**Hand-over after the customer visit: desktop CNC router and engraver**

The customer is a brand that sells hobby tools online. Its buyers are beginners and small workshops cutting wood, plastics, circuit board and some soft metal. They want a small three-axis router for a desk, sold as a cheap kit, 10,000 a year. Parcels get dropped, and a machine that can't be put together goes back.

**What it must do**
- Work area 300 x 180 mm, with at least 40 mm of vertical travel.
- Carry 2 kg of work and take 20 N of cutting force.
- Move at 1,500 mm/min or more across and fore and aft. Spindle at least 8,000 rpm unloaded.
- Engraved circles must close: no slack in the drives when they reverse at full cutting force.
- Run jobs from a computer over USB, or without one.

**What it must fit**
- The brand's adapter: 24 V, 5.6 A (134 W), 5.5 x 2.5 mm barrel plug.
- Cutters with 3.175 mm shanks.
- The brand's laser: 33 mm square body, 12 V, 15 W. The user swaps it with the spindle.

**Limits**
- On the desk: 480 mm wide, 450 mm deep including anything that travels out, 300 mm high.
- Whole kit under 7 kg, no piece longer than a 450 mm carton.
- Built at home with hand keys and a screwdriver; no pressing or soldering.
- Indoors, in its own dust.
- Beginners will run it into its end stops. That must break nothing.
- One switch cuts all drives, and the tool must not sink when it does.

**Our side**
We build small kit machines. We can pay for a handful of small tools, but none the size of a frame, and nobody on the line can hand-fit slides.

# The design

## What the cutter asks of the machine

The main load is 20 N at the cutter tip. At the bottom of its travel the tip is 100 mm below the X screw and 75 mm ahead of it, so levers matter more than the force itself. The Z slide with spindle weighs about 0.5 kg, so its drive sees 25 N. The table weighs about 1.3 kg and carries 2 kg.

## Which part moves, and what drives it

| Choice | Taken | Rejected, and why |
|---|---|---|
| Fore-and-aft motion | Table moves, gantry fixed | Moving gantry: a cut 150 mm off centre racks it with 20 N x 150 mm = 3 N m, so it wants a screw on each side |
| Drive | Tr8 screw, 4 mm lead, direct | Belt on a 40 mm/turn pulley: 0.25 N m gives only 39 N, and Z would drop. A 2 mm lead needs 750 rpm for 1,500 mm/min instead of 375 |
| Backlash | Two brass nuts with a spring between | Single nut: its clearance shows at each reversal. Ball screws: too dear for a cheap kit |
| Frame | Flat plates bolted to profiles | One-piece frame: needs the large tool we can't have, and ships as a box of air |

The moving table costs depth. It sweeps from 207.5 mm ahead of the base's middle, and the Y motor ends 191 mm behind it: 398.5 mm in all.

## Getting the whole table under the cutter

The cutter stands 18 mm ahead of the base's middle. Four bearing blocks hang on the table's middle and rear slots, with their bolts near one end. They span 100 mm of the 290 mm between the end plates, which leaves 190 mm of travel. The table's middle runs from -117.5 to +72.5 mm, so the cutter covers its full 180 mm with 0.5 mm over at the front edge and 9.5 mm at the rear. As the buyer sets the gantry on the rails by hand, 0.5 mm is too little: 4.5 mm further forward, it would leave 5 mm at each edge.

The price is a short base: the bushings sit 71 mm apart, and the front edge overhangs them by 77 mm.

Across, the carriage is 60 mm wide between uprights 362 mm apart: 302 mm of travel. At 360 mm the beams' tolerance would take up to 0.1 mm from the 300 mm needed. The table is 300 mm wide; at 280 mm the outer 10 mm each side would have no support. At the right stop the motor's coupling enters a pocket in the carriage and clears the nut's screw heads by 2.6 mm.

## Force at each axis

All three axes use the same 0.25 N m NEMA 17 motor. At 30% screw efficiency it pushes 2π x 0.25 / 0.004 x 0.3 = 118 N.

| Axis | Cut, weight and nut spring | Torque needed | Motor |
|---|---|---|---|
| X, Y | 20 + 27 N | 0.10 N m | 0.25 N m |
| Z | 25 + 27 N | 0.11 N m | 0.25 N m |

The rest covers the torque lost with speed. The nut spring (1.2 mm wire, 11.8 mm mean diameter, 4 coils, pressed 10 mm) gives about 27 N, above the 20 N cut. The motors' own bearings take the thrust. The far ends of the X and Y screws only slip into 688 bearings, so no screw is trapped between two thrust points.

The spindle is a 775 motor, 10,000 rpm at 24 V, with an ER11 chuck on its shaft. Its 0.07 N m gives 44 N at the edge of a 3.175 mm cutter.

## Four members sharing one gap

Two beams and two 10 mm X rods all span the same gap between the uprights. If their lengths disagree, the uprights turn and the rods bow. So the beams' ends are milled to ±0.1 mm, and the rods' length and socket depth are held to ±0.05 mm. Each X and Y rod stands in a 3 mm deep socket at both ends, which sets the spacing without hand-fitting.

## One clamp for a round motor and a square laser

The Z slide has a split ring, bored for the spindle's 44.5 mm sleeve. The laser's corners are wider than that bore, so four notches, 33.25 mm across, take them. One M3 screw closes the ring. At 0.35 N m it pulls 0.35 / (0.2 x 0.003) = 580 N.

## Pieces and how they are made

| Piece | Material | Process, and what it asks |
|---|---|---|
| End plates, uprights | phenolic laminate, 12 mm | routed; sockets and seats all open on the inner face |
| Side rails, beams | aluminium 6063-T6 | 20-series profile, sawn, the beams' ends milled, all tapped M5; no die to buy |
| Table | aluminium 6063-T6 | sawn from slotted profile, 180 x 15 mm |
| X, Y, Z rods | hardened shaft steel | ends turned; X and Y tapped, Z grooved |
| Bearing blocks, nut block, carriage, Z slide | PA6-GF30 | injection moulded: four small tools, repaid at 10,000 a year; draft and cored walls; bushing seats bored afterwards |
| Couplings | aluminium 6061-T6 | turned |
| Backlash springs | stainless steel 304 | coiled |
| Work clamps | steel S355 | stamped, tapped, zinc plated |
| Controller covers | acrylic, 2 mm | cut from sheet |
| Two circuit boards | FR4 | etched and soldered |

Bought: motors, screws with nuts, ball bushings, bearings, chuck, collet, driver modules, connectors, fasteners, cutters, spanners, laser and goggles.

## Power and leads

Spindle current is chopped at 4.2 A. With 1.1 A for steppers and logic the total is 5.3 A, inside the adapter's 5.6 A. The power switch cuts all drives. A handheld controller, on an eight-core ribbon, has sockets for a memory card and a USB plug, to run jobs with or without a computer. The main board makes 12 V, 3 A for the laser, which has its own three-pin socket there.

The Z and spindle leads hang in a loop behind the gantry, from a saddle on the top beam to a tie on the carriage. That is cheaper than a cable chain. The Y lead is fixed along the right rail, clear of the table.

## Building it at home

We press the bushings, end bearings, Z rods and chuck, and ship those parts as units. The buyer then:

1. builds the gantry: beams and X rods on the left upright, then carriage, cable saddle, board and right upright;
2. stands rails and Y rods on the rear plate, slides on the blocks and nut block, then the table from the side;
3. slides the gantry on from the front and closes with the front plate;
4. runs the table end to end, then tightens the T-nut screws, so the blocks line themselves up on the rods;
5. clamps in the spindle and plugs in the leads.

A key reaches every coupling screw in place, so a motor can be changed without stripping the gantry.

## Check against the brief

| Target | Verdict |
|---|---|
| 300 x 180 mm area | Travel met: 190 mm fore and aft; across, 302 mm from stop to stop, less up to 0.1 mm for the beams' tolerance, over a 300 mm table. To use it, the buyer needs marks or a gauge to place gantry and table, which aren't in the model yet |
| 40 mm vertical | Met: 45 mm. With the cutter 16 mm out of its nut, the tip stops 1 mm above the table; to cut through thin work it must be set further out |
| 2 kg, 20 N | Missed for thrust: the motors' bearings take it, and many NEMA 17 motors are rated for only about 10 N along the shaft. With no friction in the screw the motor would push 118 / 0.3 = 393 N, so each screw needs preloaded thrust bearings for that and a coupling that gives lengthwise. Room without loss of travel, fitting at home and cost are to be worked out, the load tested. For the frame, see stiffness below |
| 1,500 mm/min; 8,000 rpm | Met by rating: 1,980 mm/min; 10,000 rpm |
| No slack on reversal | X and Y nuts: 27 N of spring against a 20 N cut. On Z the slide's 5 N of weight helps the spring. To be tested with the thrust bearings in, which must keep the motor shafts' end float out of the drives |
| 480 x 450 x 300 mm | Met for the machine: 426 x 398.5 mm; 254 mm to the Z motor's top, leads to an estimated 270 mm. The handheld controller, 48 mm wide, fits beside it: 474 mm. Thrust bearings, stop button and laser cover must fit in the 54 x 51.5 x 30 mm left over, of whose width the controller leaves 6 mm: to be checked |
| Under 7 kg | Met as drawn by estimate only, to be weighed: 5.9 kg specified; our estimate with every loose item is 6.4 kg, without the brand's adapter. In doubt with the parts still to be added, which have 0.6 kg to share: a laser cover round the whole machine, 0.62 m² of 2 mm acrylic, would alone weigh 1.5 kg, and over 0.7 kg even at 1 mm. Folded from 0.5 mm sheet it would weigh about 0.4 kg; whether it then stands up, stops the light and leaves enough for the rest is to be tested |
| 450 mm carton | Met: longest piece 368 mm. The laser cover, at least 426 mm long, must come in panels that fit too. Packing against drops is still to be designed, and the packed kit drop-tested |
| Adapter | Plug and voltage met. Current to be tested: 5.3 A against 5.6 A leaves the spindle's current limit 7% of error. Chopping at 4.46 A would leave it less than 1% |
| Shanks, laser | Shanks met. The laser fits the clamp, the 12 V supply and its socket on the main board |
| USB or no computer | Missed so far: the controller has the sockets for both, but the software is still to be specified and fitted |
| Home assembly | Met: keys and a screwdriver for the machine. The cutter's collet nut needs 14 and 17 mm spanners, so two flat ones come in the kit |
| End stops | Missed by the same motor bearings: the motor stalls at about 118 N or, on a slippery screw, nearer 393 N. Repeated hits to be tested with the thrust bearings in. A cutter set further out for thin work hits the table before the Z slide reaches its stop, and may break: Z needs an adjustable stop |
| Switch; tool stays up | Switch met. Screw friction and motor detent must hold 5 N x 4 mm / 2π = 3 N mm: to be tested |
| Cheap | Not costed: parts and tools to be priced, and the customer asked for a target |

**Weak spots**
- **Stiffness.** With a 20 N fore-and-aft cut at mid-span, the lower X rod takes 10 + 20 x 100/64 = 41 N and bends 0.1 mm with clamped ends, 0.4 mm with free ones. The tip moves about 2.6 times that. On the table, 2 kg at a front corner puts about 60 N on one bushing: at mid-span its Y rod bears that at 44 MPa, but bends 0.3 mm with free ends. Accurate work needs light passes; 12 mm rods would double the stiffness, at more cost and weight. The choice stays open until the customer says how far the tip may move at 20 N.
- **Z slide.** Its bushings sit 17 mm apart, with the tip 78 mm below their middle. Bushing play of 0.01 mm becomes about 0.05 mm at the tip. The play is to be measured; giving up the 5 mm of spare travel would set them 22 mm apart.
- **Safety.** There is no emergency stop, no limit switch and no enclosure for the laser, only goggles. So a latching stop button in front, outside the laser's cover and clear of the table, must cut the 24 V, and the laser needs a closed cover against its light, with a lid switch that cuts it; smoke and weight have to be worked out.
- **Dust.** Only the bearings are sealed or shielded; the screws need brushing clean. The bare main board and the spindle motor's open vents need covers against metal chips; their heat is then to be tested.

## Thrust, laser light and chips: still to be drawn

The model that follows doesn't yet have the thrust bearings and their couplings, the stop button, the adjustable Z stop, the marks or gauge for placing gantry and table, the laser's cover with its lid switch or the covers for the main board and the spindle's vents. Release waits for these, for the packing and for the software.

design.py (build123d, millimetres) builds the pieces and their assembly, and ends with product, the parts list, where each made piece names the folder of its shop programs. Its other words: bodies: what moves as one, the first standing still; joins: how the copies of a body hold; joints: a tree, each at 0 in the pose drawn; stops: copies that meet at the end of a range; couples: gears, screws, belts and cables; cables: drawn only; order: each copy with the way it comes from, and how far; show: about six seconds of the product at work; beside: lies by the product; in_place: wound, tied or threaded where it sits; carries: the load of its use; yearly: how many are made in a year; spec: the ratings, loads, sizes and flows of such a product; drives: what moves each axis; tools: tool points with their payload; unit: two parts of one bought reducer or screw; tolerances: datums, sizes and fits that matter, by piece. Part 1 of 3:

FILE: design.py
"""Desktop CNC router: fixed gantry, moving bed, three stepper-driven lead screws and a 775 spindle."""

import functools
import math

from build123d import *
from build123d.topology.shape_core import SkipClean


# Base
WIDTH, RAIL_LENGTH, PLATE = 362, 290, 12
GRID = 20  # 20-series T-slot profile, slot 6
FOOT_HEIGHT, FOOT_WIDTH = 3, 48
Y_AXIS_Z = FOOT_HEIGHT + GRID
BASE_TOP = Y_AXIS_Z + GRID
RAIL_X = WIDTH / 2 - GRID / 2
RAIL_SLOTS_Z = (Y_AXIS_Z - GRID / 2, Y_AXIS_Z + GRID / 2)
Y_ROD_X = 95
SLOT_HALF = [(3.1, 0), (3.1, 1.8), (5.5, 1.8), (5.5, 3.3), (2.7, 6.1)]  # across the slot, below the face
SLOT_LIP = SLOT_HALF[1][1]
RAIL_VOID = [(2.7, 6.1), (5.9, 2.9), (8.2, 2.9)]
PROFILE_CORNER, PROFILE_BLEND = 1.5, 0.4
CORE_HOLE, END_TAP_DEPTH = 4.2, 14  # tapped M5

# Bed: 15180 profile
BED_LENGTH, BED_WIDTH, BED_THICK, BED_PITCH = 300, 180, 15, 45
BED_TOP_SLOT = [(4, 15), (4, 11.2), (7.5, 11.2), (10, 12.8), (13, 12.8), (13, 11), (8, 5.5), (4.5, 5.5), (3.5, 2.2)]  # across the slot, above the underside
BED_UNDER_SLOT = [(4.1, 0), (4.1, 2), (11.4, 2), (11.4, 5.5), (7, 10.3), (4.5, 10.3), (3.5, 12.8)]
BED_EDGE_SLOT = [(0, 4.4), (1.8, 4.4), (1.8, 2.2), (9, 2.2), (9, 7.5), (6.8, 10.3), (6.8, 12.8), (1.8, 12.8), (1.8, 10.6), (0, 10.6)]  # in from the edge
BED_LIP = BED_UNDER_SLOT[1][1]

# Gantry
X_AXIS_Y, X_AXIS_Z, X_ROD_OFFSET, BEAM_Y = 57, 161, 32, 82
X_RODS_Z = (X_AXIS_Z - X_ROD_OFFSET, X_AXIS_Z + X_ROD_OFFSET)
UPRIGHT = [(-4, FOOT_HEIGHT, 3), (72, FOOT_HEIGHT, 3), (72, 52, 8), (93, 81, 8), (93, 205, 3), (36, 205, 8), (36, 103, 8), (-4, 54, 8)]  # y, z, corner radius
FOOT_SCREWS_Y = (4, 34, 64)
BEAM_BAND, ROD_BAND = 0.1, 0.05  # plus or minus, on a beam's length and on an X rod's length and socket depth: they share one span, and a misfit bows the rods

# Standard faces
M3_CLEAR, M5_CLEAR, WASHER, LEAD_IN = 3.4, 5.5, (10, 1), 0.5
MOTOR_SIDE, MOTOR_LENGTH, MOTOR_HOLES, MOTOR_PILOT = 42.3, 34, 31, 22  # NEMA 17
MOTOR_SHAFT, MOTOR_SHAFT_LENGTH, MOTOR_FLAT = 5, 18, 2
MOTOR_SOCKET_Z, MOTOR_TAP_DEPTH, TIE_SINK = -29.5, 4.5, 2.5
MOTOR_SEAT = MOTOR_PILOT + 0.1
ROD, Z_ROD, ROD_TAP_DEPTH, ROD_DRILL_DEPTH = 10, 8, 10, 13
ROD_SOCKET, ROD_SINK = ROD + 0.05, 3  # each X and Y rod stands in a socket in both of its plates
LM10, LM8 = (ROD, 19, 29), (Z_ROD, 15, 17)  # LM10UU and LM8SUU ball bushings: bore, outside, length
SEAT_LIP = 1.2  # each bushing is pressed home against a shoulder this wide
END_BEARING, BEARING_WINDOW = (8, 16, 5), 13  # 688
PRESS, SLIP, PLUG_GRIP = 0.06, 0.04, 0.03  # on the diameter
Z_ROD_SEAT = 5 / 16 * 25.4  # a stock reamer, 0.06 under the rod
Z_ROD_FLOOR, KNOCK_OUT = 2, 5.5  # the Z rods stop on a floor in the bottom arm, which has a hole for a drift
BARBS, BARB_WIDTH, BARB_DEPTH = (1.6, 3.2), 0.8, 0.3  # the nylon sets into these grooves of the Z rods, as into the bushings' own

# Lead screws: Tr8 x 4 (P2), two starts, with T8 brass nuts
SCREW, SCREW_LEAD, SCREW_STARTS, SCREW_ROOT = 8, 4, 2, 6
THREAD_PLAY = 0.1
SCREW_LENGTHS = {"X": 360, "Y": 290, "Z": 87}
NUT_BODY, NUT_LENGTH, NUT_FLANGE, NUT_FLANGE_THICK, NUT_HOLES = 10.2, 10, 22, 3.5, 16
NUT_PILOT, NUT_PILOT_DEPTH, NUT_BOSS = 2.5, 8, 6.4
EAR_SPAN, EAR_PLAY, FLOATING_LENGTH = 20, 0.3, 8  # the floating nut slides in a slot by its ears
SPRING_OUTER, SPRING_WIRE, SPRING_COILS, SPRING_FITTED, SPRING_FREE, SPRING_ROOM = 13, 1.2, 4, 12, 22, 14  # 27 N, more than the cut pushes
COUPLING, COUPLING_LENGTH, COUPLING_SOCKET = 14, 22, 8
COUPLING_SCREWS = (5.5, 18)  # from the motor end
COUPLING_GAPS = (8.5, 8.5, 4)  # X, Y, Z, from the motor's face: a key reaches all set screws past the plates and the top arm
COUPLING_SET_SCREW, CHUCK_SET_SCREW = (3, 3), (4, 5)  # thread and length; both lie below the surface

# Mouldings
DRAFT, CORE_DRAFT, DEEP_DRAFT, WALL, CORE_STOCK = 0.5, 0.6, 1, 3, 0.08
BLOCK_LENGTH, BLOCK_AXIS, BLOCK_FLANGE, BLOCK_RADIUS, BLOCK_WIDTH = 33, 22, 4, 13, 50  # under the bed
BLOCK_BOLT_X, BLOCK_BOLT_Y = 20, 11  # the bolts sit near the inner end
BLOCK_SLOTS = (0, BED_PITCH)  # the blocks hang on the bed's middle and rear slot, which brings its whole depth under the cutter
TONGUE = (20, 8, 1.5)  # squares each block in its slot
NUT_BLOCK_LENGTH, NUT_BLOCK_RADIUS, NUT_BLOCK_CROWN, NUT_BLOCK_WIDTH, NUT_BLOCK_BOLT_X, EAR_SLOT_DEPTH = 30, 10.5, 24.5, 46, 17.5, 10
CROWN_CORES = (5.7, 6.6)
BED_Z = Y_AXIS_Z + BLOCK_AXIS
CARRIAGE_WIDTH, CARRIAGE_HEIGHT, CARRIAGE_BACK, BACK_ROUND, ARM = 60, 96, 12.5, 17, 8
Z_AXIS_OFFSET, Z_ROD_X = 31, 18
TOP_ARM_REACH, BOTTOM_ARM_REACH, ARM_CORNER = 54, 43.5, 6
ARM_NOTCH = (28, 2)
ARM_PLATE, TRAY_FLOOR, CORNER_CORE_WAY = 5, 3.5, ((-8, 43), (-4.3, 44.3))  # the arms are cored out on their undersides
HUB_FACE, CARRIAGE_WEB, CORNER_CORE = 5, 3, 3
COUPLING_HOLE, SCREW_HOLE, DRIVER_HOLE = 18, 9, 6
TIE_BRIDGE_AT, TIE_SLOT = (22.3, 8), (1.4, 3)  # from the Z screw: a cable tie passes through two slots in the top arm
SPACER_FLATS, SPACER_LENGTH = 5.5, 12
SPACER_STUD, SPACER_TAP_DEPTH, SPACER_SEAT, SPACER_SINK = 4, 8, 6.5, 1.5  # the seats centre the Z motor by its standoffs
HOLDER_WIDTH, HOLDER_HEIGHT, HOLDER_BACK, HOLDER_BACK_CORNER, HOLDER_NOSE, HOLDER_FRONT = 58, 35, 11, 6, 27, 24
SPINDLE_OFFSET, LASER_SIDE = 44, 33
LASER_PLAY, NOTCH_RADIUS = 0.25, 0.8  # the notches are broached parallel, so that they grip the laser over their whole height
Z_NUT_WEB, Z_EAR_SLOT_DEPTH, COUPLING_RECESS, COUPLING_RECESS_DEPTH, HEAD_HOLE = 7, 14.5, 17, 8.8, 6.2
SLIT, SLIT_Y, CLAMP_X, CLAMP_SEAT_Y, CLAMP_NUT_Y = 2, -42, 25.3, -52.5, -31.5
CLAMP_WASHER, CLAMP_WASHER_ROOM, CLAMP_REACH = (7, 0.5), 7.6, 12
SPRING_WASHER = (5.6, 0.8)  # DIN 127, pressed flat: it keeps the clamp screw's pull as the nylon sets
CLAMP_NUT_SLOT, HOLDER_CORES = (5.7, 2.7), [(-9.2, 6.6), (9.2, 6.6), (19.6, -26.3)]
RING_CORE_X, LEFT_RING_CORE, RIGHT_RING_CORES = 25.3, (-42.5, 13), ((-48, 3), (-36.5, 3))  # y and length: the thick sides of the clamp are cored
FRONT_RING_PIN, SIDE_RING_PIN = (10.4, -67.4), (23.2, -54.7)  # and so are its corners

# Spindle: 775 motor, ER11 chuck to DIN 6499
CAN, CAN_LENGTH, SLEEVE, SLEEVE_TOP, CAN_BOSS, CAN_BOSS_LENGTH = 42, 66, 44.5, 41, 17.5, 4.5
CAN_FACE_DROP, TAB_RADIUS, TAB_ANGLE = 20, 16, 75
CHUCK, CHUCK_LENGTH, CHUCK_THREAD, CHUCK_PITCH, CHUCK_THREAD_LENGTH = 16, 30, 14, 0.75, 9
CHUCK_RELIEF, CHUCK_RELIEF_WIDTH, CHUCK_FLATS, CHUCK_FLATS_TOP, CHUCK_SCREW_Z = 12.8, 2, 14, 16, 24
ER_MOUTH, ER_ANGLE, ER_DEPTH, ER_NOSE = 11, 8, 14, 6
SPINDLE_SHAFT_LENGTH, CHUCK_GRIP, CHUCK_SOCKET, CHUCK_VENT = 19, 0.02, 13.5, 3.5  # the chuck is pressed on until the shaft bottoms; its set screws only lock it
CHUCK_DROP = SPINDLE_SHAFT_LENGTH - CHUCK_SOCKET + CHUCK_LENGTH
CUTTER, CUTTER_LENGTH, CUTTER_OUT, CUTTER_ANGLE = 3.175, 30, 16, 20

# Boards. Places are (u, v) from the board's middle, seen from the side with the parts.
PCB, BOARD_SPACER, BOARD_HOLE, BOARD_CORNER = 1.6, 6, 3.2, 3
MAIN_BOARD, MAIN_BOARD_X = (96, 76), 128
MAIN_HOLES = [(u, v) for u in (-44, 44) for v in (-X_ROD_OFFSET, X_ROD_OFFSET)]
DRIVERS = [(u, 18) for u in (-22, -2, 18)]
PIN_PITCH, PIN, DRIVER_ROWS, STRIP, STRIP_HEIGHT = 2.54, 0.64, 12.7, 2.5, 8.5  # 1 x 8 pin and socket strips
MOTOR_SOCKETS = [(u, 33) for u, _ in DRIVERS]
JACK, POWER_SWITCH, SPINDLE_SOCKET, LASER_SOCKET, MAIN_HEADER = (-42, -20), (-41, 5), (-24, -32), (0, -32), (28, -32)
TERMINAL_HOLES = {JACK: [(6, 0, 3), (0, 0, 2.3), (-1, 4.5, 2.5), (-1, -4.5, 2.5), (-3, 0, 1.6)], POWER_SWITCH: [(0, -4.5, 1.8), (0, 4.5, 1.8)],
                  SPINDLE_SOCKET: [(-2, 0.55, 1.7), (2, 0.55, 1.7)]}  # u, v and diameter
PENDANT, COVER, PENDANT_AT, PENDANT_FEET = (84, 48), 2, (260, -60), 2.4
PENDANT_HOLES = [(u, v) for u in (-38, 38) for v in (-20, 20)]
YELLOW_KEYS = [(-32, 11.5), (-32, -11.5), (19.5, 13), (7, 0), (32, 0), (19.5, -13)]
RED_KEYS = [(19.5, 0), (32, -13)]
KEY_CAP, KEY_HOLE = 7, 7.8
DISPLAY_AT, WINDOW, PENDANT_HEADER = (-11, -1), (25, 18), (-15, 17)
DISPLAY_PINS_V, CARD_U, USB_U = -13, 6, -20
CARD_SOCKET, USB_SOCKET = (14, 15, 1.9), (7.5, 5.6, 2.6)  # width, depth, height
COVER_NOTCHES = [(PENDANT_HEADER[0], 1, 20, 12.5), (CARD_U, 1, 14, 4), (USB_U, -1, 8, 3)]  # u, edge, width, depth

# Work clamps and the other loose parts of the kit
CLAMP_PLATE, CLAMP_CORNER, CLAMP_SLOT, CLAMP_SLOT_X, CLAMP_JACK_X = (50, 20, 5), 3, (26, 6.6), -6, 17
BOLT_LENGTH, BOLT_HEAD, BOLT_HEAD_HEIGHT, BOLT_NECK, BOLT_NECK_LENGTH = 45, 16, 3, 7.7, 2  # T-head bolt M6 for slot 8: its square neck can't turn in the bed
CLAMPS_AT = [(-272, -142), (-222, -168), (-286, -172), (-236, -198)]
CUTTER_CASE_AT, LASER_AT, GOGGLES_AT, KIT_TURN = (-155, -218), (0, -322), (50, -255), -27
SPANNER, SPANNERS_AT = (90, 12, 3), [(231, -229), (215, -260)]  # handle's length and width, thickness
LASER_LENGTH, LASER_FAN, LASER_POSTS, LASER_POST_LENGTH = 55, 14, 26, 11
GOGGLES, GOGGLE_LENS, GOGGLE_BROW = (72, 42, 46), 2, 5  # half width, depth of the wrap, height; thickness of the lens and of the brow bar
SPARE_CUTTERS, CUTTER_PITCH = 9, 6
TIE_MOUNT, TIE_PAD, TIE_EYE, TIE_EYE_Z, TIE_STRAP = 13, 1.5, (3.6, 5.4), 5.2, (2.5, 1)
SADDLE, SADDLE_SCREW = (10, 18), 8

X_TRAVEL = WIDTH - CARRIAGE_WIDTH
Y_FRONT, Y_REAR = (e * (RAIL_LENGTH / 2 - BLOCK_BOLT_Y - BLOCK_LENGTH / 2) - slot for e, slot in zip((-1, 1), BLOCK_SLOTS))  # the bed's middle at its stops, 190 apart
Z_TRAVEL = CARRIAGE_HEIGHT - 2 * ARM - HOLDER_HEIGHT
X_POSE, Y_POSE, Z_POSE = 9, -16, 6
Z_AXIS_Y = X_AXIS_Y - Z_AXIS_OFFSET
SPINDLE_Y = Z_AXIS_Y - SPINDLE_OFFSET
HOLDER_Z = X_AXIS_Z + Z_POSE
Z_MOTOR_Z = X_AXIS_Z + CARRIAGE_HEIGHT / 2 - SPACER_SINK + SPACER_LENGTH
SPINDLE_Z = HOLDER_Z - CAN_FACE_DROP
TIP_Z = SPINDLE_Z - CHUCK_DROP - ER_NOSE - CUTTER_OUT

SLOPE = math.tan(math.radians(DRAFT))
UP, DOWN = (Align.CENTER, Align.CENTER, Align.MIN), (Align.CENTER, Align.CENTER, Align.MAX)
MOTOR_CORNERS = [(a * MOTOR_HOLES / 2, b * MOTOR_HOLES / 2) for a in (-1, 1) for b in (-1, 1)]


# ---------------------------------------------------------------- sketches and features

def rounded(corners):
    """A face from (x, y, radius) corners."""
    with BuildSketch() as outline:
        with BuildLine():
            Polyline([c[:2] for c in corners], close=True)
        make_face()
        for radius in sorted({c[2] for c in corners} - {0}):
            spots = [c[:2] for c in corners if c[2] == radius]
            fillet([v for v in outline.vertices() if any(math.dist((v.X, v.Y), s) < 1e-4 for s in spots)], radius)
    return outline.sketch


def section(points, plane=Plane.XZ):
    """A face from (radius, height) points, to revolve about the plane's upright axis."""
    with BuildSketch(plane) as half:
        with BuildLine():
            Polyline(points, close=True)
        make_face()
    return half.sketch


def seat(plane, diameter, length, cored=False):
    """Cuts a bore with a lead-in at each end, about the plane's normal. Cored: as it leaves the mould, with stock and draft."""
    r, h = diameter / 2, length / 2
    mouth, waist = (r - CORE_STOCK, r - CORE_STOCK - h * math.tan(math.radians(CORE_DRAFT))) if cored else (r, r)
    half = [(mouth, h - LEAD_IN - (r - mouth)), (r + LEAD_IN, h), (0, h)]
    points = [*half, *[(a, -b) for a, b in half[::-1]], *([(waist, 0)] if cored else [])]
    revolve(section(points, Plane(plane.origin, plane.x_dir, -plane.y_dir)), Axis(plane.origin, plane.z_dir), mode=Mode.SUBTRACT)


def stepped_seat(plane, diameter, depth, length, cored=False):
    """Cuts a bushing's seat in from the plane: a lead-in, a shoulder at depth, and a narrower bore on to length."""
    r = diameter / 2
    mouth, foot = (r - CORE_STOCK, r - CORE_STOCK - depth * math.tan(math.radians(CORE_DRAFT))) if cored else (r, r)
    points = [(0, 0), (r + LEAD_IN, 0), (mouth, LEAD_IN + r - mouth), (foot, depth), (r - SEAT_LIP, depth), (r - SEAT_LIP + 2 * SLOPE * (length - depth), length), (0, length)]
    revolve(section(points, Plane(plane.origin, plane.x_dir, -plane.y_dir)), Axis(plane.origin, plane.z_dir), mode=Mode.SUBTRACT)


def both_sides(half):
    """A slot's outline from its one flank."""
    return [(-a, b) for a, b in half] + half[::-1]


def profile_outline(cells):
    """Corners (u, v, radius) of a 20-series profile, one cell wide and so many high."""
    corners = []
    for k, (along, out) in enumerate([(1, cells), (cells, 1)] * 2):
        side = [(-along * GRID / 2, 0, PROFILE_CORNER)]
        side += [((n - (along - 1) / 2) * GRID + a, depth, PROFILE_BLEND) for n in range(along) for a, depth in both_sides(SLOT_HALF)]
        turn = 1j ** k
        corners += [(round((p := complex(a, depth - out * GRID / 2) * turn).real, 3), round(p.imag, 3), r) for a, depth, r in side]
    return corners


def rail_void():
    half = RAIL_VOID + [(u, -v) for u, v in RAIL_VOID[::-1]]
    return [(u, v, PROFILE_BLEND) for u, v in [(-u, -v) for u, v in half] + half][::-1]


def bed_outline():
    """Corners (y, z, radius) of the bed: three slots below, four on top and one in each edge."""
    edge = BED_WIDTH / 2
    corners = [(-edge, 0), *[(n * BED_PITCH + a, z) for n in (-1, 0, 1) for a, z in both_sides(BED_UNDER_SLOT)], (edge, 0)]
    corners += [*[(edge - a, z) for a, z in BED_EDGE_SLOT], (edge, BED_THICK)]
    corners += [(n * BED_PITCH - a, z) for n in (1.5, 0.5, -0.5, -1.5) for a, z in both_sides(BED_TOP_SLOT)]
    corners += [(-edge, BED_THICK), *[(a - edge, z) for a, z in BED_EDGE_SLOT[::-1]]]
    return [(y, z, PROFILE_BLEND) for y, z in corners]


def end_plate_outline():
    """Corners (x, z, radius) of an end plate, which stands on a foot at each end."""
    edge, foot = WIDTH / 2, WIDTH / 2 - FOOT_WIDTH
    right = [(foot - 2 * FOOT_HEIGHT, FOOT_HEIGHT, 8), (foot, 0, 8), (edge, 0, 1), (edge, BASE_TOP, 1)]
    return right + [(-x, z, r) for x, z, r in right[::-1]]


def upright_outline(hand):
    """Corners of the left (1) or right (-1) upright, seen from inside."""
    return [(hand * y, z, r) for y, z, r in UPRIGHT][::hand]


def end_plate_rods():
    return [(s * Y_ROD_X, Y_AXIS_Z) for s in (-1, 1)]


def end_plate_holes():
    return [(s * RAIL_X, z) for s in (-1, 1) for z in RAIL_SLOTS_Z] + end_plate_rods()


def upright_rods(hand):
    return [(hand * X_AXIS_Y, z) for z in X_RODS_Z]


def upright_holes(hand):
    return [(hand * y, z) for z in RAIL_SLOTS_Z for y in FOOT_SCREWS_Y] + [(hand * BEAM_Y, z) for z in X_RODS_Z] + upright_rods(hand)


def cover_outline(notches=()):
    """Corners (u, v, radius) of a controller cover."""
    u, v = PENDANT[0] / 2, PENDANT[1] / 2
    corners = []
    for edge in (-1, 1):
        corners.append((edge * u, edge * v, BOARD_CORNER))
        for at, _, width, depth in sorted((n for n in notches if n[1] == edge), reverse=edge > 0):
            a, b, floor = at + edge * width / 2, at - edge * width / 2, edge * (v - depth)
            corners += [(a, edge * v, 0.5), (a, floor, 1), (b, floor, 1), (b, edge * v, 0.5)]
        corners.append((-edge * u, edge * v, BOARD_CORNER))
    return corners


# ---------------------------------------------------------------- frame

def routed_plate(outline, holes, rods, axis, motor):
    """A phenolic plate, inner face up, with a socket for each rod and a motor seat or a bearing seat on the lead screw's axis."""
    with BuildPart() as plate:
        extrude(rounded(outline), PLATE, dir=(0, 0, 1))
        with Locations(Plane.XY.offset(PLATE)):
            with Locations(holes):
                Hole(M5_CLEAR / 2)
            with Locations(rods):
                Hole(ROD_SOCKET / 2, ROD_SINK)
            with Locations(axis):
                if motor:
                    Hole(MOTOR_SEAT / 2)
                    with Locations(MOTOR_CORNERS):
                        Hole(M3_CLEAR / 2)
                else:
                    CounterBoreHole(BEARING_WINDOW / 2, (END_BEARING[1] - PRESS) / 2, END_BEARING[2])
        circles = plate.edges().filter_by(GeomType.CIRCLE).group_by(Axis.Z)[-1]
        chamfer([e for e in circles if any(math.dist((e.arc_center.X, e.arc_center.Y), spot) < 0.01 for spot in (axis, *rods))], LEAD_IN)
    return plate.part


def make_front_plate():
    return routed_plate(end_plate_outline(), end_plate_holes(), end_plate_rods(), (0, Y_AXIS_Z), motor=False)


def make_rear_plate():
    return routed_plate(end_plate_outline(), end_plate_holes(), end_plate_rods(), (0, Y_AXIS_Z), motor=True)


def make_left_upright():
    return routed_plate(upright_outline(1), upright_holes(1), upright_rods(1), (X_AXIS_Y, X_AXIS_Z), motor=False)


def make_right_upright():
    return routed_plate(upright_outline(-1), upright_holes(-1), upright_rods(-1), (-X_AXIS_Y, X_AXIS_Z), motor=True)


def profile_cores(cells):
    return [(0, (n - (cells - 1) / 2) * GRID) for n in range(cells)]


def slotted_profile(cells, length):
    """A length of 20-series profile along Z, its core holes tapped M5 at both ends."""
    with BuildPart() as profile:
        with BuildSketch():
            add(rounded(profile_outline(cells)))
            if cells > 1:
                add(rounded(rail_void()), mode=Mode.SUBTRACT)
            with Locations(profile_cores(cells)):
                Circle(CORE_HOLE / 2, mode=Mode.SUBTRACT)
        extrude(amount=length / 2, both=True)
        with Locations(Plane.XY.offset(length / 2), Plane.XY.rotated((0, 180, 0)).offset(length / 2)):
            with Locations(profile_cores(cells)):
                Cylinder(2.5, END_TAP_DEPTH, align=DOWN, mode=Mode.SUBTRACT)
    return profile.part


def make_side_rail():
    return slotted_profile(2, RAIL_LENGTH)


def make_beam():
    return slotted_profile(1, WIDTH)


def make_bed():
    with BuildPart() as bed:
        extrude(Plane.YZ.offset(-BED_LENGTH / 2) * rounded(bed_outline()), BED_LENGTH, dir=(1, 0, 0))
    return bed.part


def guide_rod(diameter, length, tapped):
    with BuildPart() as rod:
        Cylinder(diameter / 2, length)
        chamfer(rod.edges().filter_by(GeomType.CIRCLE), LEAD_IN)
        if tapped:
            with Locations(Plane.XY.offset(length / 2), Plane.XY.rotated((0, 180, 0)).offset(length / 2)):
                Cylinder(2.5, ROD_TAP_DEPTH, align=DOWN, mode=Mode.SUBTRACT)
                Cylinder(CORE_HOLE / 2, ROD_DRILL_DEPTH, align=DOWN, mode=Mode.SUBTRACT)
        else:
            with BuildSketch(*[Plane.XY.offset(s * (length / 2 - z)) for s in (-1, 1) for z in BARBS]):
                Circle(diameter)
                Circle(diameter / 2 - BARB_DEPTH, mode=Mode.SUBTRACT)
            extrude(amount=BARB_WIDTH / 2, both=True, mode=Mode.SUBTRACT)
    return rod.part


def make_x_rod():
    return guide_rod(ROD, WIDTH + 2 * ROD_SINK, tapped=True)


def make_y_rod():
    return guide_rod(ROD, RAIL_LENGTH + 2 * ROD_SINK, tapped=True)


def make_z_rod():
    return guide_rod(Z_ROD, CARRIAGE_HEIGHT - Z_ROD_FLOOR, tapped=False)


# ---------------------------------------------------------------- mouldings

def pillow(width, radius, crown):
    """End view of a bed block, foot down: a flange and a round-topped body with draft."""
    lean = 2 * SLOPE
    right = [(width / 2, 0, 0), (width / 2 - BLOCK_FLANGE * lean, BLOCK_FLANGE, 0.5), (radius + (crown - BLOCK_FLANGE) * lean, BLOCK_FLANGE, 1), (radius, crown, 0)]
    with BuildSketch(Plane.XZ) as view:
        add(rounded(right + [(-x, z, r) for x, z, r in right[::-1]]))
        with BuildLine():
            ThreePointArc((radius, crown), (0, crown + radius * (1 - lean)), (-radius, crown))
            Line((-radius, crown), (radius, crown))
        make_face()
    return view.sketch


def flats(span, width):
    """A round flange cut to two flats, long along X."""
    with BuildSketch() as flange:
        Circle(span / 2)
        Rectangle(span, width, mode=Mode.INTERSECT)
    return flange.sketch


def tongue(y):
    """Adds the tongue under a block's foot, between its bolts."""
    with BuildSketch(Plane((0, y, 0), (1, 0, 0), (0, 0, -1))) as outline:
        SlotOverall(*TONGUE[:2])
    extrude(outline.sketch, TONGUE[2], taper=4 * DEEP_DRAFT)


def make_bearing_block(cored=False):
    """The bushing is pressed in from -Y, the end that points away from the bolts."""
    with BuildPart() as block:
        extrude(pillow(BLOCK_WIDTH, BLOCK_RADIUS, BLOCK_AXIS), BLOCK_LENGTH / 2, both=True)
        with BuildSketch(Plane.XZ.offset(-BLOCK_LENGTH / 2)) as window:
            with Locations((0, WALL)):
                Rectangle(2 * (BLOCK_RADIUS - WALL), BLOCK_AXIS - BLOCK_RADIUS + WALL, align=(Align.CENTER, Align.MIN))
            with Locations((0, BLOCK_AXIS)):
                Circle(BLOCK_RADIUS - 0.5, mode=Mode.SUBTRACT)
            fillet(window.vertices(), 0.6)
        mirror(extrude(amount=(BLOCK_LENGTH - WALL) / 2, taper=DRAFT, mode=Mode.SUBTRACT), Plane.XZ, mode=Mode.SUBTRACT)
        stepped_seat(Plane((0, -BLOCK_LENGTH / 2, BLOCK_AXIS), (1, 0, 0), (0, 1, 0)), LM10[1] - PRESS, LM10[2], BLOCK_LENGTH, cored)
        tongue(BLOCK_BOLT_Y)
        with Locations([(s * BLOCK_BOLT_X, BLOCK_BOLT_Y, BLOCK_FLANGE) for s in (-1, 1)]):
            Hole(M5_CLEAR / 2)
    return block.part


def make_nut_block():
    """The fixed nut is screwed to the +Y face; the spring and the floating nut go in from -Y."""
    front, rear = Plane((0, -NUT_BLOCK_LENGTH / 2, 0), (1, 0, 0), (0, 1, 0)), Plane.XZ.offset(-NUT_BLOCK_LENGTH / 2)
    window = 2 * (NUT_BLOCK_RADIUS - WALL)
    with BuildPart() as block:
        extrude(pillow(NUT_BLOCK_WIDTH, NUT_BLOCK_RADIUS, NUT_BLOCK_CROWN), NUT_BLOCK_LENGTH / 2, both=True)
        with BuildSketch(front):
            with Locations((0, -WALL)):
                RectangleRounded(window, BLOCK_AXIS - NUT_FLANGE / 2 - WALL - 1.5, 1, align=(Align.CENTER, Align.MAX))
        extrude(amount=EAR_SLOT_DEPTH, taper=DRAFT, mode=Mode.SUBTRACT)
        with BuildSketch(rear) as coring:
            with Locations((0, WALL)):
                Rectangle(window, BLOCK_AXIS - WALL, align=(Align.CENTER, Align.MIN))
            with Locations((0, BLOCK_AXIS)):
                Circle(SPRING_ROOM / 2 + 1.8, mode=Mode.SUBTRACT)
            with Locations((0, BLOCK_AXIS - NUT_HOLES / 2)):
                Circle(NUT_BOSS / 2, mode=Mode.SUBTRACT)
            fillet(coring.vertices(), 0.6)
        extrude(amount=NUT_BLOCK_LENGTH - EAR_SLOT_DEPTH - 2, taper=DRAFT, mode=Mode.SUBTRACT)
        with BuildSketch(rear):
            with Locations((0, BLOCK_AXIS + CROWN_CORES[1])):
                with GridLocations(2 * CROWN_CORES[0], 0, 2, 1):
                    Circle(CORNER_CORE / 2)
        extrude(amount=NUT_PILOT_DEPTH, taper=DRAFT, mode=Mode.SUBTRACT)
        mouth = front.shift_origin((0, -NUT_BLOCK_LENGTH / 2, BLOCK_AXIS))
        with BuildSketch(mouth):
            Circle(SPRING_ROOM / 2)
        extrude(amount=NUT_BLOCK_LENGTH - NUT_LENGTH, taper=DRAFT, mode=Mode.SUBTRACT)
        with BuildSketch(mouth):
            add(flats(EAR_SPAN + 2 * EAR_PLAY, NUT_BODY + 2 * EAR_PLAY), rotation=90)
        extrude(amount=EAR_SLOT_DEPTH, taper=DRAFT, mode=Mode.SUBTRACT)
        with Locations(rear.shift_origin((0, NUT_BLOCK_LENGTH / 2, BLOCK_AXIS))):
            Cylinder(NUT_BODY / 2 + 0.1, NUT_LENGTH, align=UP, mode=Mode.SUBTRACT)
            with GridLocations(0, NUT_HOLES, 1, 2):
                Cylinder(NUT_PILOT / 2, NUT_PILOT_DEPTH, align=UP, mode=Mode.SUBTRACT)
        tongue(0)
        with Locations([(s * NUT_BLOCK_BOLT_X, 0, BLOCK_FLANGE) for s in (-1, 1)]):
            Hole(M5_CLEAR / 2)
    return block.part


def arm_pins(side, cored=False):
    """What a side core leaves out of the carriage's top (1) or bottom (-1) arm."""
    top, reach, inside = CARRIAGE_HEIGHT / 2, ARM + 1, CARRIAGE_WIDTH / 2 - WALL
    outside = Plane((0, -Z_AXIS_OFFSET, side * (top + 1)), (1, 0, 0), (0, 0, -side))
    with BuildPart() as pins:
        with Locations(outside):
            bore = (COUPLING_HOLE if side > 0 else SCREW_HOLE) / 2
            Cone(bore + 2 * reach * SLOPE, bore, reach, align=UP)
            if side > 0:
                with GridLocations(2 * Z_ROD_X, 0, 2, 1):
                    if cored:
                        Cone(Z_ROD / 2 - CORE_STOCK, Z_ROD / 2 - CORE_STOCK - reach * SLOPE, reach, align=UP)
                    else:
                        Cylinder(Z_ROD_SEAT / 2, reach, align=UP)
                    Cone(Z_ROD / 2 + LEAD_IN + 1, Z_ROD / 2 - LEAD_IN, 1 + 2 * LEAD_IN, align=UP)
                with Locations(MOTOR_CORNERS):
                    Cylinder(M3_CLEAR / 2, reach, align=UP)
                    Cylinder(SPACER_SEAT / 2, 1 + SPACER_SINK, align=UP)
                    Cone(SPACER_SEAT / 2 + 1 + 1.2 * LEAD_IN, SPACER_SEAT / 2 - 0.8 * LEAD_IN, 1 + 2 * LEAD_IN, align=UP)
            else:
                with GridLocations(2 * Z_ROD_X, 0, 2, 1):
                    Cone(KNOCK_OUT / 2 + reach * SLOPE, KNOCK_OUT / 2, reach, align=UP)
                    if not cored:
                        with Locations((0, 0, 1 + Z_ROD_FLOOR)):
                            Cylinder(Z_ROD_SEAT / 2, ARM - Z_ROD_FLOOR, align=UP)
                with Locations([c for c in MOTOR_CORNERS if c[1] > 0]):
                    Cylinder(DRIVER_HOLE / 2, reach, align=UP)
        if side > 0:
            with BuildSketch(Plane((0, -TOP_ARM_REACH, top + 1), (1, 0, 0), (0, 0, -1))):
                RectangleRounded(ARM_NOTCH[0], 2 * ARM_NOTCH[1], 1)
            extrude(amount=reach, taper=DRAFT)
            with BuildSketch(outside):
                with Locations((TIE_BRIDGE_AT[0], -TIE_BRIDGE_AT[1])):
                    with GridLocations(TIE_EYE[1] + TIE_SLOT[0], 0, 2, 1):
                        Rectangle(TIE_SLOT[0] + reach * SLOPE, TIE_SLOT[1] + reach * SLOPE)
            extrude(amount=reach, taper=DRAFT)
        else:
            with BuildSketch(outside):  # takes the heads of the Z nut's screws at the bottom stop
                SlotCenterToCenter(NUT_HOLES, HEAD_HOLE, rotation=90)
            extrude(amount=reach, taper=DRAFT)
            front, corner = Z_AXIS_OFFSET - BOTTOM_ARM_REACH + WALL, ARM_CORNER - 2
            right = [(inside - corner, front, 0), (inside, front + corner, 0), (inside, Z_AXIS_OFFSET - CARRIAGE_BACK - 0.5, 0)]
            with BuildSketch(Plane((0, -Z_AXIS_OFFSET, ARM - TRAY_FLOOR - top), (-1, 0, 0), (0, 0, -1))) as tray:
                add(rounded(right + [(-x, y, r) for x, y, r in right[::-1]]))
                with GridLocations(2 * Z_ROD_X, 0, 2, 1):
                    Circle(Z_ROD / 2 + 1.8, mode=Mode.SUBTRACT)
                    Rectangle(WALL, Z_ROD, align=(Align.CENTER, Align.MAX), mode=Mode.SUBTRACT)
                fillet([v for v in tray.vertices() if abs(v.Y) > 1], 0.4)
            extrude(amount=reach - TRAY_FLOOR, taper=-DRAFT)
    return pins.part


def arm_recess():
    """What a core from the front leaves out under the top arm, between its two skirts."""
    with BuildPart() as recess:
        with BuildSketch(Plane((0, -TOP_ARM_REACH - 1, CARRIAGE_HEIGHT / 2 - ARM_PLATE), (1, 0, 0), (0, 1, 0))):
            Rectangle(CARRIAGE_WIDTH - 2 * WALL, ARM - ARM_PLATE + 1, align=(Align.CENTER, Align.MIN))
        extrude(amount=TOP_ARM_REACH - CARRIAGE_BACK + 2, taper=DRAFT)
    return recess.part


def carriage_body(cored=False):
    """A C about the X screw. Its back holds the sprung nut pair, and two bushings a rod, pressed in from the right."""
    half, top, back = CARRIAGE_WIDTH / 2, CARRIAGE_HEIGHT / 2, CARRIAGE_BACK
    left, right = Plane.YZ.offset(-half), Plane.YZ.offset(half).reverse()
    bushings = [(0, s * X_ROD_OFFSET) for s in (-1, 1)]
    outline = [(back, -top, BACK_ROUND), (back, top, BACK_ROUND), (-TOP_ARM_REACH, top, 0), (-TOP_ARM_REACH, top - ARM, 0), (-back, top - ARM, 0),
               (-back, ARM - top, 0), (-BOTTOM_ARM_REACH, ARM - top, 0), (-BOTTOM_ARM_REACH, -top, 0)]
    with BuildPart() as carriage:
        extrude(Plane.YZ * rounded(outline), half, taper=DEEP_DRAFT)
        for reach, z in ((TOP_ARM_REACH, top), (BOTTOM_ARM_REACH, -top)):
            with Locations((half, -reach, z)):
                Box(ARM_CORNER * math.sqrt(2), ARM_CORNER * math.sqrt(2), 3 * ARM, rotation=(0, 0, 45), mode=Mode.SUBTRACT)
        with BuildSketch(right):
            for s in (-1, 1):
                SlotArc(Edge.make_line(*[(right.x_dir.Y * y, s * z) for y, z in CORNER_CORE_WAY]), CORNER_CORE + 0.4)
        extrude(amount=half, taper=CORE_DRAFT, mode=Mode.SUBTRACT)
        mirror(about=Plane.YZ)
        with BuildSketch(right) as pocket:
            Rectangle(2 * (back - WALL), 2 * X_ROD_OFFSET - back)
            with Locations(bushings):
                Circle(back, mode=Mode.SUBTRACT)
            fillet(pocket.vertices(), 1)
        extrude(amount=half, taper=DEEP_DRAFT, mode=Mode.SUBTRACT)
        with BuildSketch(left) as pockets:
            Rectangle(2 * (back - WALL), 2 * X_ROD_OFFSET - back)
            with Locations(bushings):
                Circle(back, mode=Mode.SUBTRACT)
            Circle(SPRING_ROOM / 2 + 2, mode=Mode.SUBTRACT)
            Rectangle(2 * back, NUT_BODY + 5, mode=Mode.SUBTRACT)
            fillet(pockets.vertices(), 1)
        extrude(amount=half - CARRIAGE_WEB, taper=DEEP_DRAFT, mode=Mode.SUBTRACT)
        with BuildSketch(Plane.YZ):
            Circle(NUT_BODY / 2 + 2.2)
            SlotCenterToCenter(NUT_HOLES, 6.5, rotation=90)
        extrude(amount=HUB_FACE, taper=DRAFT)
        with BuildSketch(left):
            Circle(SPRING_ROOM / 2)
            add(flats(EAR_SPAN + 2 * EAR_PLAY, NUT_BODY + 2 * EAR_PLAY))
        extrude(amount=half + HUB_FACE - NUT_LENGTH, taper=DRAFT, mode=Mode.SUBTRACT)
        with Locations(Plane.YZ, Plane.YZ.reverse()):
            Cone(NUT_BODY / 2 + 0.1, NUT_BODY / 2 + 0.1 + 2 * HUB_FACE * SLOPE, HUB_FACE, align=UP, mode=Mode.SUBTRACT)
        with Locations(Plane.YZ.offset(HUB_FACE)):
            with GridLocations(0, NUT_HOLES, 1, 2):
                Cylinder(NUT_PILOT / 2, NUT_PILOT_DEPTH, align=DOWN, mode=Mode.SUBTRACT)
        for _, z in bushings:
            stepped_seat(right.shift_origin((half, 0, z)), LM10[1] - PRESS, 2 * LM10[2], CARRIAGE_WIDTH, cored)
    return carriage.part


def make_carriage():
    with BuildPart() as carriage:
        add(carriage_body())
        for core in (arm_recess(), arm_pins(1), arm_pins(-1)):
            add(core, mode=Mode.SUBTRACT)
    return carriage.part


def clamp_screw_room():
    """The clamp screw's hole and head room, from the holder's front."""
    with BuildPart() as room:
        with BuildSketch(Plane((CLAMP_X, CLAMP_SEAT_Y - CLAMP_REACH, 0), (1, 0, 0), (0, 1, 0))):
            with Locations((2, 0)):
                SlotCenterToCenter(4, CLAMP_WASHER_ROOM)
        extrude(amount=CLAMP_REACH, taper=DRAFT)
        with Locations(Plane((CLAMP_X, CLAMP_SEAT_Y, 0), z_dir=(0, 1, 0))):
            Cone(M3_CLEAR / 2 + 0.15, M3_CLEAR / 2 - 0.1, CLAMP_NUT_Y - CLAMP_SEAT_Y, align=UP)
    return room.part


def clamp_nut_room():
    """The clamp nut's slot and room for the screw's tip, from the holder's right side."""
    with BuildPart() as room:
        with Locations((CLAMP_X - M3_CLEAR, CLAMP_NUT_Y, 0)):
            Box(10, *CLAMP_NUT_SLOT[::-1], align=(Align.MIN, Align.MIN, Align.CENTER))
        with Locations((CLAMP_X - M3_CLEAR / 2, CLAMP_NUT_Y, 0)):
            Box(10 - M3_CLEAR / 2, 2 * CLAMP_NUT_SLOT[1], M3_CLEAR, align=(Align.MIN, Align.MIN, Align.CENTER))
    return room.part


def core_both_faces(sketch, depth, angle):
    """Cuts a sketch in from the holder's underside, with draft, and its mirror image from the top."""
    for face in sketch.faces():
        with BuildPart() as core:
            extrude(face, depth, dir=(0, 0, 1))
            if angle:
                draft(core.faces().filter_by(Plane.XY, reverse=True), Plane.XY.offset(-HOLDER_HEIGHT / 2), angle)
            mirror(about=Plane.XY)
        add(core.part, mode=Mode.SUBTRACT)


def make_holder(cored=False):
    """The Z slide, about the Z screw: two bushings a rod, the sprung nut pair and an eight-sided split clamp for the spindle or the laser."""
    half, top, nose = HOLDER_WIDTH / 2, HOLDER_HEIGHT / 2, -SPINDLE_OFFSET - HOLDER_NOSE
    above, below = Plane((0, 0, top), (-1, 0, 0), (0, 0, -1)), Plane.XY.offset(-top)
    spring_seat = HOLDER_HEIGHT - NUT_FLANGE_THICK - Z_NUT_WEB
    right = [(HOLDER_FRONT / 2, nose, 1), (half, nose + half - HOLDER_FRONT / 2, 1), (half, HOLDER_BACK - HOLDER_BACK_CORNER, 1), (half - HOLDER_BACK_CORNER, HOLDER_BACK, 1)]
    with BuildPart() as holder:
        extrude(rounded(right + [(-x, y, r) for x, y, r in right[::-1]]), top, taper=DRAFT)
        mirror(about=Plane.XY)
        with BuildSketch(below, mode=Mode.PRIVATE) as pocket:
            with Locations((0, -4)):
                Rectangle(2 * (half - WALL), 19, align=(Align.CENTER, Align.MAX))
            with GridLocations(Z_ROD_X, 0, 3, 1):
                Circle(COUPLING_RECESS / 2 + 1.4, mode=Mode.SUBTRACT)
            with Locations((0, -SPINDLE_OFFSET)):
                Circle(SLEEVE / 2 + WALL, mode=Mode.SUBTRACT)
            RectangleRounded(NUT_BODY + 4.6, NUT_FLANGE + 3.6, 4, mode=Mode.SUBTRACT)
            fillet(pocket.vertices().filter_by(lambda v: abs(v.X) > NUT_BODY / 2 + 2.5 or v.Y > -NUT_HOLES / 2), 1)
        core_both_faces(pocket.sketch, top - WALL / 2, DEEP_DRAFT)
        with BuildSketch(below, mode=Mode.PRIVATE) as shallow:
            with Locations((0, -25.5)):
                Rectangle(2 * (half - WALL), 7, align=(Align.CENTER, Align.MAX))
            with Locations((0, -SPINDLE_OFFSET)):
                Circle(SLEEVE / 2 + WALL, mode=Mode.SUBTRACT)
            fillet(shallow.vertices(), 0.8)
            for y, length in RIGHT_RING_CORES:
                with Locations((RING_CORE_X, y)):
                    SlotCenterToCenter(length, CORNER_CORE - 1, rotation=90)
            with Locations(SIDE_RING_PIN):
                Circle(CORNER_CORE / 2)
        core_both_faces(shallow.sketch, top - CLAMP_NUT_SLOT[0], DRAFT)
        with BuildSketch(below, mode=Mode.PRIVATE) as deep:
            add(shallow.sketch_local.faces().sort_by(Axis.X)[0])
            with Locations((-RING_CORE_X, LEFT_RING_CORE[0])):
                SlotCenterToCenter(LEFT_RING_CORE[1], CORNER_CORE - 1, rotation=90)
            with Locations(*HOLDER_CORES, FRONT_RING_PIN, *[(-x, y) for x, y in (FRONT_RING_PIN, SIDE_RING_PIN)]):
                Circle(CORNER_CORE / 2)
        core_both_faces(deep.sketch, top - WALL / 2, DRAFT)
        with BuildSketch(below, mode=Mode.PRIVATE) as slit:
            with Locations((half - 2, SLIT_Y)):
                Rectangle(16, SLIT)
        core_both_faces(slit.sketch, top, DRAFT)
        with BuildSketch(below, mode=Mode.PRIVATE) as notches:
            with Locations((0, -SPINDLE_OFFSET)):
                RectangleRounded(LASER_SIDE + LASER_PLAY, LASER_SIDE + LASER_PLAY, NOTCH_RADIUS)
        core_both_faces(notches.sketch, top, CORE_DRAFT if cored else 0)
        seat(Plane.XY.shift_origin((0, -SPINDLE_OFFSET, 0)), SLEEVE, HOLDER_HEIGHT, cored)
        for s in (-1, 1):
            stepped_seat(above.shift_origin((s * Z_ROD_X, 0, top)), LM8[1] - PRESS, 2 * LM8[2], HOLDER_HEIGHT, cored)
        with BuildSketch(above):
            Circle(COUPLING_RECESS / 2)
        extrude(amount=COUPLING_RECESS_DEPTH, taper=DRAFT, mode=Mode.SUBTRACT)
        with BuildSketch(above):
            add(flats(EAR_SPAN + 2 * EAR_PLAY, NUT_BODY + 2 * EAR_PLAY), rotation=90)
            Rectangle(NUT_BODY + 2 * EAR_PLAY, HOLDER_BACK + 1, align=(Align.CENTER, Align.MIN))
        extrude(amount=Z_EAR_SLOT_DEPTH, taper=DRAFT, mode=Mode.SUBTRACT)
        with BuildSketch(above):
            Circle(SPRING_ROOM / 2)
        extrude(amount=spring_seat, taper=DRAFT, mode=Mode.SUBTRACT)
        with BuildSketch(above):
            RectangleRounded(NUT_BODY - 1, EAR_SPAN - 0.6, 3)
        extrude(amount=spring_seat, taper=DRAFT, mode=Mode.SUBTRACT)
        with BuildSketch(below):
            add(flats(NUT_FLANGE + EAR_PLAY, NUT_BODY + 2 * EAR_PLAY), rotation=90)
            Rectangle(NUT_BODY + 2 * EAR_PLAY, HOLDER_BACK + 1, align=(Align.CENTER, Align.MIN))
        extrude(amount=NUT_FLANGE_THICK, taper=DRAFT, mode=Mode.SUBTRACT)
        with Locations(below.offset(NUT_FLANGE_THICK)):
            Cone(NUT_BODY / 2 + 0.1 + 2 * Z_NUT_WEB * SLOPE, NUT_BODY / 2 + 0.1, Z_NUT_WEB, align=UP, mode=Mode.SUBTRACT)
            with GridLocations(0, NUT_HOLES, 1, 2):
                Cylinder(NUT_PILOT / 2, Z_NUT_WEB, align=UP, mode=Mode.SUBTRACT)
        with Locations([c for c in MOTOR_CORNERS if c[1] < 0]):
            Cylinder(HEAD_HOLE / 2, 2 * WALL, mode=Mode.SUBTRACT)
        add(clamp_screw_room(), mode=Mode.SUBTRACT)
        add(clamp_nut_room(), mode=Mode.SUBTRACT)
    return holder.part


# ---------------------------------------------------------------- turned and cut pieces

def make_coupling():
    """Motor end at z = 0; two set screws on each shaft, a quarter turn apart."""
    r, socket = COUPLING / 2, COUPLING_LENGTH - COUPLING_SOCKET
    with BuildPart() as coupling:
        revolve(section([(MOTOR_SHAFT / 2, 0), (r, 0), (r, COUPLING_LENGTH), (SCREW / 2, COUPLING_LENGTH), (SCREW / 2, socket), (MOTOR_SHAFT / 2, socket)]))
        rims = coupling.edges().filter_by(GeomType.CIRCLE).group_by(Axis.Z)
        chamfer(rims[0] + rims[-1], LEAD_IN)
        with Locations([(0, 0, z) for z in COUPLING_SCREWS]):
            with PolarLocations(0, 2, angular_range=180):
                Cylinder(COUPLING_SET_SCREW[0] / 2, COUPLING, rotation=(0, 90, 0), align=UP, mode=Mode.SUBTRACT)
    return coupling.part


def make_backlash_spring():
    with BuildPart() as spring:
        Cylinder(SPRING_OUTER / 2, SPRING_FITTED, align=UP)
        Hole(SPRING_OUTER / 2 - SPRING_WIRE)
    return spring.part


def make_clamp_plate():
    with BuildPart() as plate:
        with BuildSketch():
            RectangleRounded(*CLAMP_PLATE[:2], CLAMP_CORNER)
            with Locations((CLAMP_SLOT_X, 0)):
                SlotOverall(*CLAMP_SLOT, mode=Mode.SUBTRACT)
            with Locations((CLAMP_JACK_X, 0)):
                Circle(2.5, mode=Mode.SUBTRACT)
        extrude(amount=CLAMP_PLATE[2])
    return plate.part


def make_top_cover():
    with BuildPart() as cover:
        with BuildSketch():
            add(rounded(cover_outline(COVER_NOTCHES)))
            with Locations(PENDANT_HOLES):
                Circle(M3_CLEAR / 2, mode=Mode.SUBTRACT)
            with Locations(YELLOW_KEYS + RED_KEYS):
                Circle(KEY_HOLE / 2, mode=Mode.SUBTRACT)
            with Locations(DISPLAY_AT):
                RectangleRounded(*WINDOW, 1, mode=Mode.SUBTRACT)
        extrude(amount=COVER)
    return cover.part


def drilled_sheet(size, holes, thickness, hole=BOARD_HOLE):
    with BuildPart() as sheet:
        with BuildSketch():
            RectangleRounded(*size, BOARD_CORNER)
            with Locations(holes):
                Circle(hole / 2, mode=Mode.SUBTRACT)
        extrude(amount=thickness)
    return sheet.part


def make_bottom_cover():
    return drilled_sheet(PENDANT, PENDANT_HOLES, COVER, M3_CLEAR)


def make_controller_board():
    return drilled_sheet(PENDANT, PENDANT_HOLES, PCB)


def make_main_board():
    with BuildPart() as board:
        add(drilled_sheet(MAIN_BOARD, MAIN_HOLES, PCB))
        for (u, v), holes in TERMINAL_HOLES.items():
            for du, dv, diameter in holes:
                with Locations((u + du, v + dv, PCB)):
                    Hole(diameter / 2)
    return board.part


# ---------------------------------------------------------------- bought drive parts

def make_stepper():
    """NEMA 17 stator, mounting face at z = 0: two end caps, eight poles and a PH socket toward +Y. Windings and bearings aren't drawn"""
    with BuildPart() as stator:
        for top, length, corner in ((0, 8, 4), (-8, 17, 6.5), (-25, MOTOR_LENGTH - 25, 4)):
            with BuildSketch(Plane.XY.offset(top)) as square:
                Rectangle(MOTOR_SIDE, MOTOR_SIDE)
                chamfer(square.vertices(), corner)
            extrude(amount=-length)
        ends = stator.edges().group_by(Axis.Z)
        chamfer(ends[0] + ends[-1], LEAD_IN)
        Cylinder(MOTOR_PILOT / 2, 2, align=UP)
        chamfer(stator.edges().group_by(Axis.Z)[-1], LEAD_IN)
        with Locations((0, MOTOR_SIDE / 2, MOTOR_SOCKET_Z)):
            Box(16, 6, 7, align=(Align.CENTER, Align.MIN, Align.CENTER))
            Box(14, 6, 4.6, align=(Align.CENTER, Align.MIN, Align.CENTER), mode=Mode.SUBTRACT)
        with BuildSketch(Plane.XY.offset(-8)):  # the poles
            Circle(17)
            with PolarLocations(14.5, 8):
                Rectangle(7, 6, mode=Mode.SUBTRACT)
            Circle(11.2)
        extrude(amount=-17, mode=Mode.SUBTRACT)
        Cylinder(MOTOR_SHAFT / 2, 2 * MOTOR_LENGTH, mode=Mode.SUBTRACT)
        with Locations((0, 0, -MOTOR_LENGTH)):
            Cylinder(4, 3, align=UP, mode=Mode.SUBTRACT)
            with Locations(MOTOR_CORNERS):
                Cylinder(3, TIE_SINK, align=UP, mode=Mode.SUBTRACT)
                Cylinder(1.5, MOTOR_LENGTH, align=UP, mode=Mode.SUBTRACT)
    return stator.part


def make_stepper_rotor():
    with BuildPart() as rotor:
        with Locations((0, 0, MOTOR_SHAFT_LENGTH)):
            Cylinder((MOTOR_SHAFT - SLIP) / 2, MOTOR_SHAFT_LENGTH + MOTOR_LENGTH - 2, align=DOWN)
            chamfer(rotor.edges().filter_by(GeomType.CIRCLE), 0.3)
            with Locations((MOTOR_FLAT, 0, 0)):
                Box(2, MOTOR_SHAFT, 15, align=(Align.MIN, Align.CENTER, Align.MAX), mode=Mode.SUBTRACT)
        with Locations((0, 0, -8.05)):
            Cylinder(11, 16.9, align=DOWN)
    return rotor.part


@functools.cache
def screw_turn(play=0):
    """One lead of the trapezoidal thread; with play, of the room for it in a nut."""
    pitch, outer, root = SCREW_LEAD / SCREW_STARTS, (SCREW - SLIP) / 2 + play, SCREW_ROOT / 2 + 2 * play
    flank = math.tan(math.radians(15))
    groove = [(r, -SCREW_LEAD + s * (pitch / 4 - play + (r - (SCREW - pitch / 2) / 2) * flank)) for r, s in ((root, -1), (outer + 0.3, -1), (outer + 0.3, 1), (root, 1))]
    cut = Solid.sweep(section(groove).face(), Wire([Edge.make_helix(SCREW_LEAD, SCREW_LEAD, root, (0, 0, -SCREW_LEAD))]), is_frenet=True)
    with BuildPart() as turn:
        Cylinder(outer, SCREW_LEAD, align=UP, rotation=(0, 0, 90))
        for n in range(1, 3 * SCREW_STARTS):
            add(Pos(0, 0, (n - 1) * pitch + pitch / 2) * cut, mode=Mode.SUBTRACT)
    return turn.part.solid()


def thread_start(length):
    """Whole leads of thread run from here to the screw's tip."""
    return COUPLING_SOCKET + (length - COUPLING_SOCKET) % SCREW_LEAD

def lead_screw(length):
    """From the coupling at z = 0."""
    r, start = (SCREW - SLIP) / 2, thread_start(length)
    with BuildPart() as butt:
        Cylinder(r, start, align=UP)
        chamfer(butt.edges().sort_by(Axis.Z)[0], LEAD_IN)
    with BuildPart() as tip:
        add(screw_turn())
        Cone(r - LEAD_IN + SCREW_LEAD, r - LEAD_IN, SCREW_LEAD, align=UP, mode=Mode.INTERSECT)
    turns = [screw_turn()] * (round((length - start) / SCREW_LEAD) - 1) + [tip.solid()]
    with SkipClean():
        return butt.solid().fuse(*[Pos(0, 0, start + n * SCREW_LEAD) * turn for n, turn in enumerate(turns)], glue=True)


def make_x_screw():
    return lead_screw(SCREW_LENGTHS["X"])


def make_y_screw():
    return lead_screw(SCREW_LENGTHS["Y"])


def make_z_screw():
    return lead_screw(SCREW_LENGTHS["Z"])


def brass_nut(span, length):
    """T8 nut before its thread: the flange bears on z = 0 and is long along X, the body points to -z."""
    with BuildPart() as nut:
        extrude(flats(span, NUT_BODY + 0.2), NUT_FLANGE_THICK)
        Cylinder(NUT_BODY / 2, length, align=DOWN)
        chamfer(nut.edges().group_by(Axis.Z)[0], 0.3)
    return nut.part


def make_fixed_nut():
    with BuildPart() as nut:
        add(brass_nut(NUT_FLANGE, NUT_LENGTH))
        Hole(SCREW / 2)
        with GridLocations(NUT_HOLES, 0, 2, 1):
            Hole(1.6)
    return nut.part


def make_floating_nut():
    """Its spring presses it against the far flank of the thread, which alone holds it."""
    with BuildPart() as nut:
        add(brass_nut(EAR_SPAN, FLOATING_LENGTH))
        for n in range(-FLOATING_LENGTH // SCREW_LEAD - 1, 1):
            add(Pos(0, 0, n * SCREW_LEAD) * screw_turn(THREAD_PLAY), mode=Mode.SUBTRACT)
    return nut.part


def ball_bushing(bore, outside, length):
    with BuildPart() as bushing:
        Cylinder(outside / 2, length)
        chamfer(bushing.edges().filter_by(GeomType.CIRCLE), LEAD_IN)
        with BuildSketch(*[Plane.XY.offset(s * (length / 2 - 3.5) - 0.6) for s in (-1, 1)]):
            Circle(outside)
            Circle(outside / 2 - 0.5, mode=Mode.SUBTRACT)
        extrude(amount=1.2, mode=Mode.SUBTRACT)
        with Locations([(0, 0, s * length / 2) for s in (-1, 1)]):
            Cylinder(outside / 2 - 1.5, 1, mode=Mode.SUBTRACT)
        Hole((bore + SLIP) / 2)
    return bushing.part


def ring(bore, outside, length):
    with BuildPart() as tube:
        Cylinder(outside / 2, length, align=UP)
        Hole(bore / 2)
    return tube.part


def make_end_bearing():
    """Shielded 688. The lead screw is a slip fit in it and takes the inner ring round by friction; both rings are drawn as one"""
    bore, outside, width = END_BEARING
    with BuildPart() as bearing:
        add(ring(bore, outside, width))
        chamfer(bearing.edges().filter_by(GeomType.CIRCLE), 0.2)
        with BuildSketch(Plane.XY, Plane.XY.offset(width)):
            Circle(outside / 2 - 1)
            Circle(bore / 2 + 1, mode=Mode.SUBTRACT)
        extrude(amount=0.3, both=True, mode=Mode.SUBTRACT)
    return bearing.part


def make_spindle_motor():
    """775 can, shaft face at z = 0: steel sleeve, four vent windows, a slotted end cap staked into the rim, and two tabs along X. Brushes and bearings aren't drawn"""
    r, sleeve, shaft, top = CAN / 2, (SLEEVE - SLIP) / 2, (MOTOR_SHAFT + SLIP) / 2, CAN_LENGTH
    with BuildPart() as can:
        revolve(section([(shaft, -CAN_BOSS_LENGTH), (CAN_BOSS / 2, -CAN_BOSS_LENGTH), (CAN_BOSS / 2, 0), (r - 1, 0), (r, 1), (r, 3), (sleeve - 0.3, 3), (sleeve, 3.3), (sleeve, SLEEVE_TOP),
                         (r, SLEEVE_TOP), (r, top - 2.4), (r - 0.3, top - 2.1), (r, top - 1.8), (r, top - 0.5), (r - 0.5, top), (r - 1.5, top), (r - 1.5, top - 0.8), (7.5, top - 0.8), (7.5, top + 2), (6.5, top + 3), (shaft, top + 3),
                         (shaft, top - 4), (8, top - 4), (8, top - 2), (r - 1.2, top - 2), (r - 1.2, SLEEVE_TOP), (15.4, SLEEVE_TOP), (15.4, 6), (r - 1.2, 6), (r - 1.2, 2), (shaft, 2)]))
        for angle in range(0, 360, 90):
            with BuildSketch(Plane.YZ.rotated((0, 0, angle)).offset(r - 4)):
                with Locations((0, SLEEVE_TOP + 8)):
                    RectangleRounded(17, 7, 1.5)
            extrude(amount=5, mode=Mode.SUBTRACT)
        with Locations((0, 0, top)):
            with PolarLocations(r, 4, 45):
                Box(2, 6, 1.5, align=DOWN, mode=Mode.SUBTRACT)
        with BuildSketch(Plane.XY.offset(top)):
            for angle in (20, 110, 200, 290):
                SlotArc(Edge.make_circle(11, start_angle=angle, end_angle=angle + 50), 3)
        extrude(amount=-3, mode=Mode.SUBTRACT)
        with GridLocations(0, 29, 1, 2):
            Cylinder(2, 2, align=UP, mode=Mode.SUBTRACT)
        with Locations([(s * TAB_RADIUS, 0, top - 1) for s in (-1, 1)]):
            Box(0.6, 4, 8, align=UP)
    return can.part


def make_spindle_rotor():
    """Shaft, five-pole armature, fan and commutator."""
    with BuildPart() as rotor:
        with Locations((0, 0, -SPINDLE_SHAFT_LENGTH)):
            Cylinder(MOTOR_SHAFT / 2, SPINDLE_SHAFT_LENGTH + CAN_LENGTH + 9, align=UP)
        chamfer(rotor.edges().filter_by(GeomType.CIRCLE), 0.3)
        with BuildSketch(Plane.XY.offset(8)):
            Circle(15)
            with PolarLocations(13, 5):
                Rectangle(6, 2.5, mode=Mode.SUBTRACT)
        extrude(amount=30)
        with Locations((0, 0, 2.05)):
            Cylinder(5, CAN_LENGTH - 6.1, align=UP)
        with BuildSketch(Plane.XY.offset(SLEEVE_TOP + 4)):
            Circle(9)
            with PolarLocations(12, 7):
                Rectangle(10, 1)
        extrude(amount=7)
    return rotor.part


def er_radius(z):
    """The ER11 taper, z in from its mouth."""
    return ER_MOUTH / 2 - z * math.tan(math.radians(ER_ANGLE))
